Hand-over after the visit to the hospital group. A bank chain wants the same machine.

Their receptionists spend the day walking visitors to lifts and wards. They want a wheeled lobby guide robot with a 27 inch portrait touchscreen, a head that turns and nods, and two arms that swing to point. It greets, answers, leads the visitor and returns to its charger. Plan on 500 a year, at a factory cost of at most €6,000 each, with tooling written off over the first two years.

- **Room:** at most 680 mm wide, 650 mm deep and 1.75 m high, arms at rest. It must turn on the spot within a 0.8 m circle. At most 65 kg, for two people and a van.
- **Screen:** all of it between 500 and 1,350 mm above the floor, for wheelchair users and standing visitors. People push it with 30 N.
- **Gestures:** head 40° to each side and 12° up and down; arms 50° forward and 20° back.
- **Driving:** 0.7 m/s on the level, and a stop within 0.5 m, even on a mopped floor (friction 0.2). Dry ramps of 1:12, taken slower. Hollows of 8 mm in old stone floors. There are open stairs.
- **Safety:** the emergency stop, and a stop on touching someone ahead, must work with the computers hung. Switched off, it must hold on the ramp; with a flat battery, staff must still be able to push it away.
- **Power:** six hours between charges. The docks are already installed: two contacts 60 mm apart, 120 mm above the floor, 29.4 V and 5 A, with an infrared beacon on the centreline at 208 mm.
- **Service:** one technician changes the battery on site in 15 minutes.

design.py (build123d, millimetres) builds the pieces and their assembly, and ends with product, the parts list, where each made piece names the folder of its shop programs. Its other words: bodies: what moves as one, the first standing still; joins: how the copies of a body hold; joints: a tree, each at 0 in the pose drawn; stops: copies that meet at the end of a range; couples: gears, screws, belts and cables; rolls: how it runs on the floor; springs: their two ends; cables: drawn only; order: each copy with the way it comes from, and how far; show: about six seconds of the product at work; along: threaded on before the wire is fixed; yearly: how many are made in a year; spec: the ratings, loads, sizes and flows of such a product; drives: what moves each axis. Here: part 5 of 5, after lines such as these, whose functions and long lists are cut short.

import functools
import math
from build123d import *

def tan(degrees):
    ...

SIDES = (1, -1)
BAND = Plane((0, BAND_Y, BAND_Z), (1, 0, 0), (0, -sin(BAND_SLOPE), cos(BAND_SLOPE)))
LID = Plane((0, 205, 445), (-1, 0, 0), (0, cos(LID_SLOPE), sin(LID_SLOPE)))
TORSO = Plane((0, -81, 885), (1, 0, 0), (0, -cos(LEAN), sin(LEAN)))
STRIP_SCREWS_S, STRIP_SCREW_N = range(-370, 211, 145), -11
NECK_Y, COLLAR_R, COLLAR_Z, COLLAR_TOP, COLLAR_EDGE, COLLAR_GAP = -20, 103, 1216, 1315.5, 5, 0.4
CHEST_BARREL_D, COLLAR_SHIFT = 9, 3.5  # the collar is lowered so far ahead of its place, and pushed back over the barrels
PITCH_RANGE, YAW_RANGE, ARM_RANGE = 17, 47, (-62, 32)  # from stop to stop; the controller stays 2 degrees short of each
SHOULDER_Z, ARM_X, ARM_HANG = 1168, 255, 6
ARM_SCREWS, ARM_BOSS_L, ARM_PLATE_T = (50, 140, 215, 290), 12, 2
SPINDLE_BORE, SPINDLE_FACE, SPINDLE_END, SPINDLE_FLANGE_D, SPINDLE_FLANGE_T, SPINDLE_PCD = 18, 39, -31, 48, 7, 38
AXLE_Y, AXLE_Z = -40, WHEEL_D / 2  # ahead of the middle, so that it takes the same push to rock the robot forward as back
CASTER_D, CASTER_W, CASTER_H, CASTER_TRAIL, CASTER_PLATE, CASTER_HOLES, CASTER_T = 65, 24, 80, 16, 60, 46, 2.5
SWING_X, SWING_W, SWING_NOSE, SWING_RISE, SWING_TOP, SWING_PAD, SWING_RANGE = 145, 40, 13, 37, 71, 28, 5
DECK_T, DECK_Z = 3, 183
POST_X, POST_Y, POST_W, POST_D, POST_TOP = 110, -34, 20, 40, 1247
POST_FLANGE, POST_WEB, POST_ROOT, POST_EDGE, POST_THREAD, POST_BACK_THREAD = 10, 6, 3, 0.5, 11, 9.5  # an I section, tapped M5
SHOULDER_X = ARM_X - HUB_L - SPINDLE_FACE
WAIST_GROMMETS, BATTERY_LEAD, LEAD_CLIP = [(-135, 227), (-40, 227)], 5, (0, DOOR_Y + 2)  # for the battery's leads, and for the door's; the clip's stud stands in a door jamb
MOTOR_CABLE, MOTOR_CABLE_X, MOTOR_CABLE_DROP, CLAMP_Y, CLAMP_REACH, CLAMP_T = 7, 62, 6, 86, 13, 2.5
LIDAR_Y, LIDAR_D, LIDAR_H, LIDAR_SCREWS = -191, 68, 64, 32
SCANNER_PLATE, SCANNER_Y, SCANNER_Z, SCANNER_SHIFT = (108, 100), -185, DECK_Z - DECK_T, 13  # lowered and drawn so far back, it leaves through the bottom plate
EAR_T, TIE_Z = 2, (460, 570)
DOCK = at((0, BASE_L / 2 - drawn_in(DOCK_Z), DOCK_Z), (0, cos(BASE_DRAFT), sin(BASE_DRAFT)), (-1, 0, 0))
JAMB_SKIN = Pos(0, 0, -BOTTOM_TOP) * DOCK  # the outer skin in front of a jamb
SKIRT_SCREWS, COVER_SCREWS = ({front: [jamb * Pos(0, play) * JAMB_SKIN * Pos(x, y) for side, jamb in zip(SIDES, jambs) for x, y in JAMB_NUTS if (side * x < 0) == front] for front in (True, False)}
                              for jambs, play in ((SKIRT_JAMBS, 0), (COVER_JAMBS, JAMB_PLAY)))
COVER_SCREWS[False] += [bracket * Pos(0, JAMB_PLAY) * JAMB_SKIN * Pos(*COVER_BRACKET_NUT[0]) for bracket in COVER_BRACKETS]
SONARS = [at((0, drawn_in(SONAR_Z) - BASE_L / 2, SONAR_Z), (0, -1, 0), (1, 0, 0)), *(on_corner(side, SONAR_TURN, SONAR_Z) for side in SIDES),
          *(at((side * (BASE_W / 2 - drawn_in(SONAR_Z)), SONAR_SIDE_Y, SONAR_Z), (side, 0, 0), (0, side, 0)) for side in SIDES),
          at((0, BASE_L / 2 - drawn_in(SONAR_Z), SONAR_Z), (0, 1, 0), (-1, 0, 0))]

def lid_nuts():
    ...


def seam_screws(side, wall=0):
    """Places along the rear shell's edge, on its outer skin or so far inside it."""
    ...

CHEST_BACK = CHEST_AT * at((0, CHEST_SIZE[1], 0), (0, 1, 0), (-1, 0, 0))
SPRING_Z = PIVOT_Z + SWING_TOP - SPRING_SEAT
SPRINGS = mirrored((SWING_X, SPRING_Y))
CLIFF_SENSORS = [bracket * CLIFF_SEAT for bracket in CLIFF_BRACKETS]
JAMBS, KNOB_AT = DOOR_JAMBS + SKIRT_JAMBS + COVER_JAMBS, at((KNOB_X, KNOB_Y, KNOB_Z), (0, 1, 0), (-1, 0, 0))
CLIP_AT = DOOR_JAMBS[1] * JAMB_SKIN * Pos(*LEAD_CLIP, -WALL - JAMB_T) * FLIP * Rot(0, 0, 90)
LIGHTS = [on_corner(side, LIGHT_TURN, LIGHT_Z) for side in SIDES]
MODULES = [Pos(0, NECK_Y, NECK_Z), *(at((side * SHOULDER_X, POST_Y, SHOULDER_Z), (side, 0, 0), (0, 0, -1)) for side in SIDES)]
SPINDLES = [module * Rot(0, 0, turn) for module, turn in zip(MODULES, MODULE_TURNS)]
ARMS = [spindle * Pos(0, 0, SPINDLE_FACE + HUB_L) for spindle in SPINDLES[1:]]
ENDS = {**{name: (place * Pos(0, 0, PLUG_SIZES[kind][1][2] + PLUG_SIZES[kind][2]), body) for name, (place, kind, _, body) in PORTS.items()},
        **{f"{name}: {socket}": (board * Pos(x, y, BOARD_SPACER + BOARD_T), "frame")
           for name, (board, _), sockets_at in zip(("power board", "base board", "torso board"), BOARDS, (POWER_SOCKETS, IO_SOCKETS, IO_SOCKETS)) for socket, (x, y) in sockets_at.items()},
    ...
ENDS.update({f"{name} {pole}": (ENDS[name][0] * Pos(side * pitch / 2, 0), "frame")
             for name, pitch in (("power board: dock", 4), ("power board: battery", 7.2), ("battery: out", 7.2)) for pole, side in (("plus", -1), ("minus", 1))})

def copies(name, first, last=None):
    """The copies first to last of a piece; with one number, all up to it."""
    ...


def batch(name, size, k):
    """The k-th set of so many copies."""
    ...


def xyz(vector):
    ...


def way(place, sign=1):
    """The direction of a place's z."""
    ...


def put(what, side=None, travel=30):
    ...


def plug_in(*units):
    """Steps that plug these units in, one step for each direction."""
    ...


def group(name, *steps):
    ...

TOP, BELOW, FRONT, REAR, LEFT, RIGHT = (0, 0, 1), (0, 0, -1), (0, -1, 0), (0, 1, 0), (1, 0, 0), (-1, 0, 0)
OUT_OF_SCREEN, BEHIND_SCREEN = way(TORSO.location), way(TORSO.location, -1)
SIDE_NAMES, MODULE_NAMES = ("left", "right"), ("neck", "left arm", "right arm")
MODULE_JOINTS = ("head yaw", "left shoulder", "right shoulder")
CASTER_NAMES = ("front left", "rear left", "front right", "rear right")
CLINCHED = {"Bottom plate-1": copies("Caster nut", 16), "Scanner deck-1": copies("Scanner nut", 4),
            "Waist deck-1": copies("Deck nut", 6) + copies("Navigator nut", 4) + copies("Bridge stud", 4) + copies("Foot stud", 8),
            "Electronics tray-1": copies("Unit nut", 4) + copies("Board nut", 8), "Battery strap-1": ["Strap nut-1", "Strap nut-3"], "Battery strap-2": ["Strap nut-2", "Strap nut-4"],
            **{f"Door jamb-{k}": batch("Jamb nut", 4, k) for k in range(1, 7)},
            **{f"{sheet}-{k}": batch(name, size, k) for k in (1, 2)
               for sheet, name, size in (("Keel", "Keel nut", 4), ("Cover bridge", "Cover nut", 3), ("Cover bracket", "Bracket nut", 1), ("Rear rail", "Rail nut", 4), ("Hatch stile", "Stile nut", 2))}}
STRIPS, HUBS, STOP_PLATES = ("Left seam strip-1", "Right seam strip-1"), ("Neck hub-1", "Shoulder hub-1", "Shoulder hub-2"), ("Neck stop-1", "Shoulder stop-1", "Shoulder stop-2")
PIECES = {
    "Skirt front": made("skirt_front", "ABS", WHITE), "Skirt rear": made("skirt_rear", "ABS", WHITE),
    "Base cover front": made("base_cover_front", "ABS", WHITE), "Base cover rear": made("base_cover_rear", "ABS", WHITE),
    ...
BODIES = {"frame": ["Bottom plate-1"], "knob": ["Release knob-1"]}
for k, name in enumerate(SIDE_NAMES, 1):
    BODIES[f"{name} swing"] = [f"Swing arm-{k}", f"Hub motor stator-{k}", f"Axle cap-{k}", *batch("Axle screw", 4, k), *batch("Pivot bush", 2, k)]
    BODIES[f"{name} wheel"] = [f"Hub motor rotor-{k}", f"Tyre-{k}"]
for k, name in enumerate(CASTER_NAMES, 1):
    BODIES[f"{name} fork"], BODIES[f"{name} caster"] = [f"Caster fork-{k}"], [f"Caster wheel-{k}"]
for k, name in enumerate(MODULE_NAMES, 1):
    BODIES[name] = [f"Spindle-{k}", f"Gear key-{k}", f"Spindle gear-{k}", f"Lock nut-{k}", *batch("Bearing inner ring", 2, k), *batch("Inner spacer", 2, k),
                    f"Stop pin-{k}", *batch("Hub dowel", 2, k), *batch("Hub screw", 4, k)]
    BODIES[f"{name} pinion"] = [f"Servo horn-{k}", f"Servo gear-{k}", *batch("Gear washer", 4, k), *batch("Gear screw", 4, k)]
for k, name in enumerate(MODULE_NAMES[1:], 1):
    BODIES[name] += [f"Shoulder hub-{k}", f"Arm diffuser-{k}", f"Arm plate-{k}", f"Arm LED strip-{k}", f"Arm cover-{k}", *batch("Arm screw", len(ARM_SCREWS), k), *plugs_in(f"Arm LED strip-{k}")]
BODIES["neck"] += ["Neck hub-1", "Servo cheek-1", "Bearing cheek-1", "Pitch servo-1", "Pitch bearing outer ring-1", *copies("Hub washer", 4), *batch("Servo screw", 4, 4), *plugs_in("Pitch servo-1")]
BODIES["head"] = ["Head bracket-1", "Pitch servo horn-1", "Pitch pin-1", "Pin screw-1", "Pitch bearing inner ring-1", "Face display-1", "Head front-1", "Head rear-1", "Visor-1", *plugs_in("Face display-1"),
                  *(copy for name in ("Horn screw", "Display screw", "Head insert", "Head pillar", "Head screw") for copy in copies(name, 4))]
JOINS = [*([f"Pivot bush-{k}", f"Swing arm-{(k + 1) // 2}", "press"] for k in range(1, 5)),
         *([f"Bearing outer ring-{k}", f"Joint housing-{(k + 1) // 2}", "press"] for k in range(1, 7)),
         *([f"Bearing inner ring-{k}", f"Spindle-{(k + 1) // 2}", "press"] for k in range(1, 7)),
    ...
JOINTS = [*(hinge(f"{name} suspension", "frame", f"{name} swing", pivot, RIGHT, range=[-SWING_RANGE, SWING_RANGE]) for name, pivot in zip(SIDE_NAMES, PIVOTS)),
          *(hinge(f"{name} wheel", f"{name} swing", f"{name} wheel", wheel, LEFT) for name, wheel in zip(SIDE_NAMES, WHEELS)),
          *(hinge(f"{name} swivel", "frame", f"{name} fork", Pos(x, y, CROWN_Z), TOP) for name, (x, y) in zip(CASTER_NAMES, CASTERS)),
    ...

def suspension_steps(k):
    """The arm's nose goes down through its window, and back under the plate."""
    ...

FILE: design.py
def cliff_steps(k):
    sensor = CLIFF_SENSORS[k - 1]
    return [group(f"cliff {k}", put(f"Cliff bracket-{k}"), {"put": [f"Cliff sensor-{k}"], "path": [way(sensor, -8), xyz(Plane(sensor).y_dir * 30)]}, put(batch("Sensor screw", 2, k), way(sensor)), *plug_in(f"Cliff sensor-{k}")),
            put(f"@cliff {k}", TOP), put(batch("Cliff screw", 2, k), TOP)]


def keeper_steps(k, side):
    return [group(f"keeper {k}", put(f"Keeper pad-{k}"), put(f"Battery keeper-{k}", side)), put(f"@keeper {k}", side), put(batch("Keeper screw", 2, k), TOP)]


def hub_steps(k):
    out, back = way(MODULES[k - 1]), way(MODULES[k - 1], -1)
    return [group(f"hub {k}", put(HUBS[k - 1]), put(f"Hub dowel-{2 * k - 1}", back), put(f"Hub dowel-{2 * k}", out)), put(f"@hub {k}", out)]


def seam_steps(name, k, travel):
    """Inserts or screws along one seam, each square to the shell."""
    return [put(copy, way(TORSO.location * place), travel) for copy, place in zip(batch(name, len(STRIP_SCREWS_S), k), seam_screws(SIDES[k - 1]))]


def module_steps(k, plate, *more):
    """A joint module, built on its plate."""
    out, back = way(MODULES[k - 1]), way(MODULES[k - 1], -1)
    bearing = lambda n: [f"Bearing outer ring-{n}", f"Bearing inner ring-{n}"]
    return group(f"module {k}", put(f"Joint housing-{k}"), put(bearing(2 * k - 1), out), put(f"Inner spacer-{2 * k - 1}", back), put(bearing(2 * k), back),
                 put(f"Spindle-{k}", out, 65), put(plate, back, 90), put(STOP_PLATES[k - 1], back, 40), put(batch("Housing screw", 4, k), back),
                 put([f"Servo-{k}", f"Servo horn-{k}"], out), put(batch("Servo screw", 4, k), back), put(f"Inner spacer-{2 * k}", back, 35),
                 put(f"Gear key-{k}", xyz(Plane(SPINDLES[k - 1]).x_dir), 6),
                 group(f"gear {k}", put(f"Spindle gear-{k}"), put(f"Stop pin-{k}", out)), put(f"@gear {k}", back), put(f"Lock nut-{k}", back),
                 put(f"Servo gear-{k}", back), put(batch("Gear washer", 4, k), back), put(batch("Gear screw", 4, k), back), *plug_in(f"Servo-{k}"), *more)


def arm_steps(k):
    out, back = way(ARMS[k - 1]), way(ARMS[k - 1], -1)
    return [*hub_steps(k + 1), put(f"Arm diffuser-{k}", out), put(f"Arm plate-{k}", out), put(batch("Hub screw", 4, k + 1), out, 60), put(f"Arm LED strip-{k}", out), *plug_in(f"Arm LED strip-{k}"),
            put(f"Arm cover-{k}", out), {"put": batch("Arm screw", len(ARM_SCREWS), k), "path": [[35 * v for v in back], [0, -300, 0]]}]


def clinch_steps(sheet, side, *more):
    """A bracket that takes its clinch nuts at the press."""
    return group(sheet, put(sheet), put(CLINCHED[sheet], side, 10), *more)


def sonar_steps(*numbers):
    """Each sensor is pushed into its two sleeves from inside the cover."""
    return [step for k in numbers for step in (put(batch("Sensor sleeve", 2, k), way(SONARS[k - 1], -1)), put(f"Ultrasonic sensor-{k}", way(SONARS[k - 1], -1)), *plug_in(f"Ultrasonic sensor-{k}"))]


def wall_screws(name, first, places):
    """Screws from outside, one step for each wall."""
    ways = {}
    for k, place in enumerate(places, first):
        ways.setdefault(tuple(way(place)), []).append(f"{name}-{k}")
    return [put(screws, side, 12) for side, screws in ways.items()]


def jamb_steps(k, *more):
    return [clinch_steps(f"Door jamb-{k}", way(JAMBS[k - 1] * JAMB_SKIN, -1), *more), put(f"@Door jamb-{k}", TOP)]


def board_steps(k, board, side):
    return [put(batch("Board spacer", 6, k), side), put(board, side), put(batch("Board screw", 6, k), side)]


WAIST_UNITS = ["Contactor-1", "Logic converter-1", "Servo converter-1", "Navigator-1"]
ORDER = [
    put("Bottom plate-1"), put(CLINCHED["Bottom plate-1"], TOP), put("Grommet-1", TOP), put(copies("Droop pad", 2), TOP), *suspension_steps(1), *suspension_steps(2),
    *(put([f"Caster plate-{k}", f"Caster fork-{k}", f"Caster wheel-{k}"], BELOW) for k in range(1, 5)), put(copies("Caster screw", 16), BELOW),
    put("Bumper rail-1", BELOW), put(copies("Bumper screw", 4), BELOW), put("Bumper edge-1", BELOW), *cliff_steps(3), *cliff_steps(4),
    *(step for keel in copies("Keel", 2) for step in (clinch_steps(keel, TOP), put(f"@{keel}", TOP))), put(copies("Keel screw", 4), BELOW),
    put("Driver-1", BELOW, 70), put(copies("Driver screw", 4), BELOW), put(copies("Cable clamp", 2), BELOW), put(copies("Clamp screw", 2), BELOW),
    *(step for strap in copies("Battery strap", 2) for step in (clinch_steps(strap, TOP), put(f"@{strap}", TOP, 40))), put(copies("Strap screw", 4), BELOW),
    *jamb_steps(1), *jamb_steps(2, put("Clip stud-1", way(DOCK)), put("Lead clip-1", way(DOCK, -1)), put("Clip nut-1", way(DOCK, -1))), *jamb_steps(3), *jamb_steps(4), put(copies("Foot screw", 8), TOP),
    put(copies("Lower standoff", 4), TOP), put(copies("Standoff screw", 4), BELOW), put(copies("Standoff stud", 4), TOP),
    *keeper_steps(1, FRONT), put("Battery-1", REAR, 340), *keeper_steps(2, REAR), *plug_in("Driver-1", "Battery-1", "Bumper edge-1"), put(copies("Spring", 2), TOP),
    group("scanner deck", put("Scanner deck-1"), put(CLINCHED["Scanner deck-1"], TOP), put(copies("Knob nut", 2), BELOW), put("Deck grommet-1", TOP), put(copies("Buffer", 2), BELOW), put(copies("Buffer screw", 2), TOP),
          put("Inertial sensor-1", TOP), put(copies("Inertial screw", 2), TOP), put(copies("Deck pillar", 4), TOP), put(copies("Pillar screw", 4), BELOW), *plug_in("Inertial sensor-1"),
          put("Knob bracket-1", TOP), put(copies("Knob screw", 2), TOP), put(["Release housing-1", "Release knob-1"], REAR, 45), put("Fitting nut-4", FRONT, 40)),
    put("@scanner deck", TOP, 70), put(copies("Upper standoff", 4), TOP),
    group("scanner", put("Scanner plate-1"), put("Lidar-1", TOP), put(copies("Lidar screw", 4), BELOW), put("Depth camera-1", BELOW), put(copies("Camera screw", 2), TOP), *plug_in("Lidar-1", "Depth camera-1")),
    {"put": ["@scanner"], "path": [[0, 0, -LIDAR_H - 3], [0, SCANNER_SHIFT, 0], [0, 0, -110]]}, put(copies("Scanner screw", 4), BELOW, 110),
    group("column", put("Waist deck-1"), put(CLINCHED["Waist deck-1"], BELOW), put(copies("Waist grommet", 2), TOP), put(copies("Post", 2), TOP), put(copies("Post screw", 4), BELOW), put(copies("Gusset", 2), TOP),
          put(batch("Gusset screw", 4, 1), RIGHT), put(batch("Gusset screw", 4, 2), LEFT),
          put(WAIST_UNITS, TOP), put(copies("Deck screw", 6) + copies("Navigator screw", 4), TOP), *plug_in(*WAIST_UNITS),
          *board_steps(1, "Power board-1", TOP), *board_steps(2, "IO board-1", TOP), *cliff_steps(1), *cliff_steps(2)),
    put("@column", TOP), put(copies("Standoff screw", 5, 8) + copies("Pillar screw", 8, 11), TOP, 1020),
    *(step for bridge in copies("Cover bridge", 2) for step in (clinch_steps(bridge, way(BAND.location, -1)), put(f"@{bridge}", TOP))), put(copies("Bridge nut", 4), TOP),
    *jamb_steps(5), *jamb_steps(6), *(step for bracket in copies("Cover bracket", 2) for step in (clinch_steps(bracket, way(DOCK, -1)), put(f"@{bracket}", TOP))), put(copies("Foot nut", 8), TOP),
    put("Waist band-1", TOP, 900), put(copies("Cover screw", 6), way(BAND.location)),
    {"put": copies("Cable tie", 4), "in_place": "tied"}, put("Screen cradle-1", FRONT),
    put(batch("Cradle screw", 2, 1), LEFT), put(batch("Cradle screw", 2, 2), RIGHT),
    put("Touchscreen-1", OUT_OF_SCREEN), put(copies("Screen screw", 4), BEHIND_SCREEN), *plug_in("Touchscreen-1"),
    module_steps(2, "Shoulder bracket-1"), put("@module 2", LEFT), put(batch("Shoulder screw", 4, 1), LEFT),
    module_steps(3, "Shoulder bracket-2"), put("@module 3", RIGHT), put(batch("Shoulder screw", 4, 2), RIGHT),
    module_steps(1, "Neck plate-1", put(copies("Pillar", 3), TOP), put(copies("Pillar screw", 5, 7), BELOW)), put("@module 1", TOP, 40), put(copies("Post screw", 5, 8), TOP),
    group("cameras", put("Camera bracket-1"), put("Chest camera-1", way(CHEST_BACK, -1)), put(copies("Chest screw", 2), way(CHEST_BACK)), put("Face camera-1", FRONT), put(copies("Chest screw", 3, 4), REAR),
          *plug_in("Chest camera-1", "Face camera-1")),
    put("@cameras", FRONT, 40), put(copies("Bracket screw", 2), TOP),
    group("collar", put("Collar-1"), put("Microphone array-1", BELOW, 90), *plug_in("Microphone array-1")),
    {"put": ["@collar"], "path": [[0, -COLLAR_SHIFT, 0], [0, 0, 90]]}, put(copies("Collar screw", 3), TOP),
    *arm_steps(1), *arm_steps(2),
    *hub_steps(1), put("Bearing cheek-1", TOP), put("Servo cheek-1", TOP, 130), put(copies("Hub washer", 4), TOP), put(batch("Hub screw", 4, 1), TOP, 55),
    put(["Pitch bearing outer ring-1", "Pitch bearing inner ring-1"], RIGHT), put("Pitch pin-1", LEFT, 29),
    put(["Pitch servo-1", "Pitch servo horn-1"], TOP, 70), put(batch("Servo screw", 4, 4), LEFT), *plug_in("Pitch servo-1"),
    group("face", put("Head bracket-1"), put("Face display-1", FRONT), put(copies("Display screw", 4), REAR), *plug_in("Face display-1")),
    put("@face", FRONT, 50), put(copies("Horn screw", 4), LEFT), put("Pin screw-1", RIGHT),
    group("head front", put("Head front-1"), put(copies("Head insert", 4), REAR), put("Visor-1", FRONT)),
    put("@head front", FRONT, 60), put(copies("Head pillar", 4), REAR), put("Head rear-1", REAR, 100), put(copies("Head screw", 4), REAR, 40),
    *(group(strip, put(strip), *seam_steps("Seam insert", k, 10)) for k, strip in enumerate(STRIPS, 1)), group("speaker", put("Speaker-1"), put("Speaker gasket-1", OUT_OF_SCREEN), *plug_in("Speaker-1")),
    group("torso front", put("Torso front-1"), put(copies("Bond block", 6), BEHIND_SCREEN), put(copies("Block insert", 6), BEHIND_SCREEN), put(f"@{STRIPS[0]}", RIGHT), put(f"@{STRIPS[1]}", LEFT),
          put("@speaker", BEHIND_SCREEN, 40), put(copies("Speaker screw", 2), BEHIND_SCREEN)),
    put("@torso front", OUT_OF_SCREEN, 130), put(copies("Block screw", 4), BEHIND_SCREEN),
    group("electronics", put("Electronics tray-1"), put(CLINCHED["Electronics tray-1"], FRONT), put(["Computer-1", "Amplifier-1"], REAR), put(copies("Unit screw", 4) + copies("Amplifier screw", 2), REAR),
          *board_steps(3, "IO board-2", REAR), *plug_in("Computer-1", "Amplifier-1")),
    put("@electronics", REAR), put(copies("Tray screw", 4), REAR),
    *(step for k in (1, 2) for step in (clinch_steps(f"Rear rail-{k}", FRONT, put(f"Leg nut-{k}", RIGHT, 10), put(f"Leg nut-{k + 2}", LEFT, 10)), put(f"@Rear rail-{k}", REAR))), put(copies("Rail screw", 4), REAR),
    *(step for k, side in ((1, LEFT), (2, RIGHT)) for step in (clinch_steps(f"Hatch stile-{k}", FRONT), put(f"@Hatch stile-{k}", REAR), put(batch("Stile screw", 2, k), side))),
    group("torso rear", put("Torso rear-1"), put("Stop button-1", REAR, 45), put("Stop nut-1", FRONT, 40), *plug_in("Stop button-1")),
    put("@torso rear", xyz(BAND.y_dir), 260), put(copies("Shell screw", 4), REAR), *seam_steps("Seam screw", 1, 9), *seam_steps("Seam screw", 2, 9),
    group("hatch", put("Hatch-1"), put("Fan-1", FRONT), put(copies("Fan screw", 4), REAR, 40), put(copies("Fan nut", 4), FRONT), put(copies("Hatch rib", 3), FRONT), *plug_in("Fan-1")),
    put("@hatch", REAR, 40), put(copies("Hatch screw", 8), REAR),
    # The covers that get kicked go on last, and so come off first
    group("skirt front", put("Skirt front-1"), *(step for k, light in enumerate(LIGHTS, 1) for step in (put(f"Light lens-{k}", way(light)), put(f"Base LED strip-{k}", way(light, -1)))),
          *plug_in(*copies("Base LED strip", 2))),
    put("@skirt front", FRONT, 250), put("Skirt rear-1", REAR, 310), *wall_screws("Skirt screw", 1, SKIRT_SCREWS[True] + SKIRT_SCREWS[False]), put(copies("Jamb screw", 4), way(DOCK)),
    group("cover front", put("Base cover front-1"), *sonar_steps(1, 2, 3)), {"put": ["@cover front"], "path": [[0, -1, 0], xyz(BAND.y_dir * -115), [0, -60, 0]]},
    group("cover rear", put("Base cover rear-1"), *sonar_steps(4, 5, 6), *(put(f"Well nut-{k}", way(place)) for k, place in enumerate(lid_nuts(), 1)), put("Lid seal-1", way(LID.location))),
    put("@cover rear", REAR, 400), *wall_screws("Base screw", 1, COVER_SCREWS[True] + COVER_SCREWS[False]),
    group("door", put("Door-1"), put("Contact block-1", way(DOCK)), put(copies("Charging contact", 2), way(DOCK)),
          *(put(copies(name, 2), way(DOCK, -1)) for name in ("Contact washer", "Contact nut", "Ring terminal", "Terminal nut")),
          put(["Charge socket-1", "Dock receiver-1", "Main switch-1"], way(DOCK), 35), put(copies("Fitting nut", 3), way(DOCK, -1)), *plug_in("Charge socket-1", "Dock receiver-1", "Main switch-1")),
    put("@door", way(DOCK), 40), put(copies("Door screw", 4), way(DOCK)),
    put("Service lid-1", way(LID.location)), *(put(f"Lid screw-{k}", way(place)) for k, place in enumerate(lid_nuts(), 1)),
]

BEND = 3.5  # a cable's bend radius, in its diameters
RED, DARK, GREY = "#a8281e plastic", "black rubber", "grey plastic"


def lead(finish, d, start, first, *rest, bend=BEND):
    """A cable from one end to another: so far straight out of each, and round the corners between. A body's name hands the corners after it to that body."""
    *corners, last, end = rest
    (here, body), (there, last_body) = ENDS[start], ENDS[end]
    points = [(body, here.position), (body, (here * Pos(0, 0, first)).position)]
    for corner in corners:
        if isinstance(corner, str):
            body = corner
        else:
            points.append((body, Vector(corner)))
    points += [(last_body, (there * Pos(0, 0, last)).position), (last_body, there.position)]
    marks = [(*points[0], Plane(here).z_dir)]
    for (_, before), (body, corner), (_, after) in zip(points, points[1:], points[2:]):
        into, out = (corner - before).normalized(), (after - corner).normalized()
        tangent = bend * d * tan(into.get_angle(out) / 2)
        for mark in ((body, corner - into * tangent, into), (body, corner + out * tangent, out)):
            if min((mark[1] - marks[-1][1]).length, (mark[1] - there.position).length) > 1:
                marks.append(mark)
    marks.append((*points[-1], -Plane(there).z_dir))
    return {"d": d, "finish": finish, "through": [[body, xyz(point), xyz(heading)] for body, point, heading in marks]}


def motor_lead(name, side):
    """Down out of the axle in a free loop, then through its clamp to the driver."""
    x, z = side * MOTOR_CABLE_X, CASTER_H - MOTOR_CABLE_DROP
    return lead(DARK, MOTOR_CABLE, f"{name} motor", 23, "frame", (side * 88, AXLE_Y + 30, 58), (x, AXLE_Y + 64, z), 20, f"driver: {name}")


def battery_lead(finish, k, pole):
    """Through the clip on the door's jamb, and up through a grommet of its own."""
    clip, (x, y) = (CLIP_AT * Pos(-CLAMP_REACH - k * BATTERY_LEAD, 0, MOTOR_CABLE_DROP)).position, WAIST_GROMMETS[0]
    return lead(finish, BATTERY_LEAD, f"battery: out {pole}", 19, (8 * k - 12, clip.Y, clip.Z), (x - 16 + 8 * k, clip.Y, clip.Z), (x - 4 + 8 * k, y, 222), (x - 4 + 8 * k, y, 296), 32, f"power board: battery {pole}")


def door_riser(x, y, low, high):
    """Up through the grommet behind the power board."""
    return [(WAIST_GROMMETS[1][0] + x, WAIST_GROMMETS[1][1] + y, z) for z in (low, high)]


def riser(side, row):
    """Up a post's inner groove, under both its ties."""
    return [(side * (POST_X - POST_WEB), POST_Y + 6 * row, z) for z in (TIE_Z[0] - 25, TIE_Z[1] + 25)]


def through_neck(x, y, low, high):
    """Through the neck's spindle, with this length free to twist."""
    return (x, NECK_Y + y, low), "neck", (x, NECK_Y + y, high)


def through_shoulder(side):
    return (side * (SHOULDER_X + SPINDLE_END - 11), POST_Y, SHOULDER_Z), f"{SIDE_NAMES[SIDES.index(side)]} arm", (side * (ARM_X + 13), POST_Y, SHOULDER_Z)


# A lead of several cores is one cable; twin power leads are flat, and d is their thickness. Those on door and hatch hang in loops, so that these can be laid aside.
CABLES = [
    *(motor_lead(name, side) for name, side in zip(SIDE_NAMES, SIDES)),
    lead(DARK, 5, "left brake", 80, "frame", (170, 90, 222), 85, "release: left", bend=7),
    lead(DARK, 5, "right brake", 80, "frame", (-170, 150, 222), 40, "release: right", bend=7),
    lead(RED, 6, "contactor: out", 22, (-73, -2, 231), (-100, 50, 219), (-108, 121, 205), (-108, 121, 63), (-70, 95, 63), 30, "driver: supply"),
    battery_lead(RED, 0, "plus"),
    lead(RED, 6, "power board: drives", 34, (-149, 68, 319), 24, "contactor: in"),
    lead(RED, 5, "logic converter: torso", 13, (97, -3, 402), (96, -28, 418), *riser(1, 1), (76, -25, 612), 40, "torso board: supply"),
    lead(RED, 5, "servo converter: out", 9, (-97, -2, 401), (-96, -28, 417), *riser(-1, 1), (-9, -6, 595), 34, "torso board: servo supply"),
    lead(RED, 4, "power board: logic", 47, 15, "logic converter: in"),
    lead(RED, 4, "power board: servos", 47, 15, "servo converter: in"),
    lead(RED, 4, "socket: out", 16, (80, 226, 103), (112, 227, 103), (105, 222, 177), *door_riser(4, -2, 177, 291), 26, "power board: charger"),
    lead(RED, 2.5, "contact 2", 10, (64, 254, 146), (72, 248, 100), (72, 229, 100), (74, 229, 170), *door_riser(-1, -5, 170, 288), 24, "power board: dock plus"),
    lead(RED, 4, "logic converter: navigator", 20, 16, "navigator: supply"),
    lead(RED, 4, "logic converter: base", 16, (145, -163, 296), 26, "base board: supply"),
    lead(RED, 3, "torso board: out 1", 25, 29, "computer: supply"),
    lead(RED, 4, "torso board: out 2", 27, 110, "touchscreen: supply"),
    lead(RED, 3, "torso board: out 3", 23, 12, "amplifier: supply"),
    battery_lead(DARK, 1, "minus"),
    lead(DARK, 4, "power board: driver", 26, (-51, 16, 291), (-51, 16, 192), (-63, 126, 192), (-117, 127, 198), (-117, 125, 54), (-60, 114, 54), 17, "driver: stop"),
    lead(DARK, 3, "navigator: driver", 11, (36, 21, 320), (36, 21, 244), (36, 106, 244), (-110, 132, 244), (-110, 132, 48), (-36, 106, 50), 23, "driver: bus"),
    lead(DARK, 4, "navigator: computer", 12, (94, 66, 277), (94, -33, 277), (94, -33, 405), *riser(1, 0), (-9, 7, 613), (-24, 12, 760), 2, "computer: navigator"),
    lead(DARK, 3, "amplifier: speaker", 12, (-50, 18, 614), *riser(1, -1)[::-1], 95, "speaker: in"),
    lead(DARK, 3, "power board: stop", 102, (-93, -32, 400), *riser(-1, 0), (-103, -27, 1147), 55, "stop button: out"),
    lead(DARK, 3, "release: switch", 24, *door_riser(0, 3, 240, 310), 46, "power board: release"),
    lead(DARK, 3, "switch: out", 11, (-80, 220, 103), (-112, 220, 103), (-90, 226, 178), *door_riser(-6, 4, 190, 304), 40, "power board: switch"),
    lead(DARK, 2.5, "contact 1", 10, (-65, 254, 145), (-72, 248, 100), (-72, 229, 100), (-72, 232, 170), *door_riser(-6, -3, 182, 284), 22, "power board: dock minus"),
    lead(DARK, 3, "battery: data", 12, (62, 236, 178), *door_riser(-2, 8, 178, 320), 11, "navigator: battery"),
    lead(DARK, 3, "power board: coil", 36, (-44, 103, 312), 11, "contactor: coil"),
    lead(DARK, 3, "power board: bumper", 26, (-40, -22, 290), (-40, -22, 243), (225, -58, 243), (254.5, -68, 200), 10, "bumper: bus"),
    lead(DARK, 3, "power board: status", 22, (-10, 91, 288), 23, "base board: status"),
    lead(DARK, 3.5, "navigator: lidar", 11, 4, "lidar: bus"),
    lead(DARK, 3, "navigator: inertial", 74, 62, "inertial sensor: bus"),
    lead(DARK, 3.5, "navigator: camera", 3, (48, -87, 253), 91, "depth camera: bus"),
    lead(DARK, 3, "navigator: board", 12, 33, "base board: link"),
    lead(DARK, 3, "torso board: link", 25, 2, "computer: board"),
    lead(DARK, 4, "torso board: servo bus", 30, (-186, -15, 789), 18, "servo 3: a"),
    lead(DARK, 4, "servo 3: b", 14, (-95, 14, 1102), (95, 17, 1102), 14, "servo 2: a"),
    lead(DARK, 4, "servo 2: b", 15, (102, -75, 1102), (81, 18, 1111), 15, "servo 1: a"),
    lead(DARK, 4, "computer: face", 4, *through_neck(-4, 0, 1100, 1350), (13, 22, 1350), (53, 22, 1350), 61, "face display: video"),
    lead(DARK, 3, "servo 1: b", 19, (81, -73, 1241), *through_neck(3, -4, 1205, 1360), (2, 5, 1375), 11, "servo 4: b"),
    lead(DARK, 3, "computer: face supply", 21, *through_neck(3, 4, 1100, 1345), (15, 28, 1345), (71, 28, 1353), 67, "face display: supply"),
    lead(DARK, 5, "computer: screen", 1, 80, "touchscreen: video"),
    lead(DARK, 3, "computer: touch", 4, 88, "touchscreen: touch"),
    lead(DARK, 3, "computer: audio", 3, 16, "amplifier: audio"),
    lead(DARK, 3.5, "computer: depth", 4, (-66, -8, 1140), (-62, -24, 1200), (-62, -30, 1262), (-42, -54, 1284), 12, "chest camera: bus"),
    lead(DARK, 3, "computer: camera", 4, 12, "face camera: bus"),
    lead(DARK, 3, "computer: microphones", 2, (-48, -39, 1284), 23, "microphones: bus"),
    lead(GREY, 2.5, "base board: sensor 1", 21, (-102, -126, 285), 3, "sonar 5: bus"),
    lead(GREY, 2.5, "base board: sensor 2", 23, 93, "sonar 3: bus"),
    lead(GREY, 2.5, "base board: sensor 3", 24, (-94, -120, 289), 14, "cliff sensor 2: bus"),
    lead(GREY, 2.5, "base board: sensor 4", 21, (-31, -81, 285), (-34, -79, 189), (-230, -78, 189), (-233, 65, 189), 37, "cliff sensor 4: bus"),
    lead(GREY, 2.5, "base board: sensor 5", 21, (-28, -85, 285), (-32, -83, 189), (-33, 192, 189), (-122, 192, 189), (-124, 200, 100), (-124, 222, 100), (-100, 208, 200), 22, "receiver: out"),
    lead(GREY, 2.5, "base board: sensor 6", 22, 226, "sonar 6: bus"),
    lead(GREY, 2.5, "base board: sensor 7", 22, 2, "sonar 1: bus"),
    lead(GREY, 2.5, "base board: sensor 8", 21, (32, 22, 283), (32, 27, 190), (235, 64, 190), 37, "cliff sensor 3: bus"),
    lead(GREY, 2.5, "base board: sensor 9", 21, (41, -168, 286), 8, "cliff sensor 1: bus"),
    lead(GREY, 2.5, "base board: sensor 10", 23, 94, "sonar 2: bus"),
    lead(GREY, 2.5, "base board: sensor 11", 21, (100, -125, 286), 3, "sonar 4: bus"),
    lead(GREY, 2.5, "base board: switched 1", 21, (-70, -165, 292), (-125, -135, 292), (-140, -76, 283), (-140, -72, 230), (-108, -72, 205), (-108, -72, 135), (-108, -130, 135), 99, "base strip 2: in"),
    lead(GREY, 2.5, "base board: switched 2", 37, (70, -175, 302), (125, -135, 298), (140, -76, 283), (140, -72, 230), (108, -72, 205), (108, -72, 135), (108, -130, 135), 99, "base strip 1: in"),
    lead(GREY, 2.5, "torso board: switched 3", 34, (15, 43, 690), (13, 59, 700), (2, 56, 900), 13, "fan: in"),
    lead(GREY, 2.5, "torso board: switched 1", 23, (73, -6, 883), (120, -10, 1163), *through_shoulder(1), 2, "arm strip 1: in"),
    lead(GREY, 2.5, "torso board: switched 2", 21, (-106, 18, 1160), *through_shoulder(-1), 95, "arm strip 2: in"),
]

product = {
    "name": "Lobby guide robot", "yearly": 500, "pieces": PIECES, "bodies": BODIES, "joins": JOINS, "joints": JOINTS,
    "stops": [*({"joint": f"{name} suspension", "at": angle, "between": [f"Swing arm-{k}", f"{stop}-{k}"]} for k, name in enumerate(SIDE_NAMES, 1) for angle, stop in ((SWING_RANGE, "Buffer"), (-SWING_RANGE, "Droop pad"))),
              *({"joint": joint, "at": angle, "between": [f"Stop pin-{k}", STOP_PLATES[k - 1]]} for k, joint in enumerate(MODULE_JOINTS, 1) for angle in (ARM_RANGE if k > 1 else (-YAW_RANGE, YAW_RANGE))),
              *({"joint": "head pitch", "at": side * PITCH_RANGE, "between": ["Head bracket-1", "Bearing cheek-1"]} for side in SIDES)],
    "springs": [{"copy": f"Spring-{k}", "from": [f"{name} swing", [x, y, SPRING_Z]], "to": ["frame", [x, y, DECK_Z]]} for k, (name, (x, y)) in enumerate(zip(SIDE_NAMES, SPRINGS), 1)],
    "couples": [{"follows": f"{name} pinion", "drive": joint, "ratio": -1, "between": [f"Servo gear-{k}", f"Spindle gear-{k}"]} for k, (name, joint) in enumerate(zip(MODULE_NAMES, MODULE_JOINTS), 1)],
    "drives": [*({"joint": f"{name} wheel", "by": [f"Hub motor stator-{k}", f"Hub motor rotor-{k}"], "rated": 5, "peak": 12, "speed": 560, "brake": True} for k, name in enumerate(SIDE_NAMES, 1)),
               *({"joint": joint, "by": [f"Servo-{k}", f"Servo horn-{k}"], "rated": 1.9, "peak": 6, "speed": 60} for k, joint in enumerate(MODULE_JOINTS, 1)),
               {"joint": "head pitch", "by": ["Pitch servo-1", "Pitch servo horn-1"], "rated": 0.5, "peak": 1.6, "speed": 40}],
    "rolls": {"along": list(FRONT), "wheels": [*([f"{name} wheel", f"Tyre-{k}"] for k, name in enumerate(SIDE_NAMES, 1)), *([f"{name} caster", f"Caster wheel-{k}"] for k, name in enumerate(CASTER_NAMES, 1))]},
    # Rails
    #   24 V: battery to power board behind the pack's own 40 A fuse, then a 30 A fuse; from there by the contactor to the driver (12.5 A rated, 4 mm2, XT60), which also lifts the wheels' brakes (0.17 A each).
    #   24 V control, 3 A fuse: main switch, then relay K1; then the stop button. One of its contacts tells the driver to brake; the other drops
    #     relay K2 with the servos at once, and the contactor with the wheels 0.8 s later, when the robot all but stands. Without power, springs shut both
    #     wheel brakes: 97 N, against 47 N on a 1:12 ramp. The knob in the door lifts both by Bowden cables, with the pack flat or out; a quarter turn
    #     locks it, and while it is out its switch takes the driver's enable away.
    #   12 V logic, 10 A: K1 and the logic converter to navigator, base board and torso board; from the torso board to computer, touchscreen and amplifier.
    #   12 V servos, 10 A fuse: K2 and the servo converter to the torso board's bus socket. Lights and fan have a resettable fuse of 1.1 A on their board.
    #   5 V, 0.5 A: a converter on each IO board, for its sensor ports. Cameras, lidar, microphones and face display draw 5 V from their computer's USB.
    #   29.4 V charge, 5 A: socket or dock contacts, each through a cooled 15 A diode, and a 7.5 A fuse. A plug in the socket takes the driver's enable away by relay K3.
    # What reaches each unit
    #   Hub motors: phases, brake, Hall sensors and encoder in one cable from the driver, which takes CAN from the navigator and stops if that is silent for 0.1 s.
    #   Bumper: in series with the driver's forward limit, through the power board and no computer.
    #   Servos with their encoders: one RS-485 and supply chain from the torso board: right shoulder, left shoulder, yaw, and through the neck's spindle to pitch.
    #   Lidar, low depth camera, inertial sensor: USB to the navigator. The battery's charge, current and temperature: RS-485 to the navigator.
    #   Chest depth camera, face camera, microphones, touch: USB to the computer. Both displays: HDMI from it.
    #   Six ultrasonic sensors, four cliff sensors, dock receiver, base lights, and the power board's status (plug, stop button, bumper, dock voltage): base board.
    #   Fan, and arm lights through the shoulders' spindles: torso board.
    # Settings
    #   The driver brakes at 1 m/s2, which asks a friction of 0.21 on the level and 0.35 down a 1:12 ramp: from 0.8 m/s, with 0.1 s of delay, that is 400 mm,
    #     and the cliff sensors give 550. On a slope, which the inertial sensor tells, it drives at 0.4 m/s.
    #   Staff close a wet ramp on the touchscreen's map, and the navigator then plans no way over it.
    #   Backward, and within 0.7 m of anything that lidar, cameras or ultrasonic sensors see, it slows to 0.1 m/s. The bumper stops it from there at 1.5 m/s2
    #     with 10 ms of delay: 2 mm to switch and 4.3 mm to stop, of the 10 mm that the edge stands proud of the skirt.
    "cables": CABLES,
    "order": ORDER,
    "show": [{"move": {"roll": 400}, "seconds": 1.5},
             {"move": {"head pitch": 14, "left shoulder": -20, "right shoulder": -20}, "light": True, "seconds": 0.7},
             {"move": {"head pitch": -8, "head yaw": 40, "left shoulder": -58, "right shoulder": 0}, "seconds": 1.1},
             {"move": {"head pitch": 0, "head yaw": -35, "left shoulder": 15, "right shoulder": -55}, "seconds": 1.4},
             {"move": {"roll": 800, "head yaw": 0, "left shoulder": 0, "right shoulder": 0}, "seconds": 1.5}],
    # The watts are a working day's mean: logic 80, coils 5, brakes 4, wheels, servos and speech 18. Nine tenths of the battery's 840 Wh can be used.
    "spec": {"grams": 52000, "size": [595, None, 1548], "volts": 24, "watts": 107, "run_hours": 6, "loads": [{"on": "Touchscreen-1", "newtons": 30, "way": BEHIND_SCREEN}]},
}
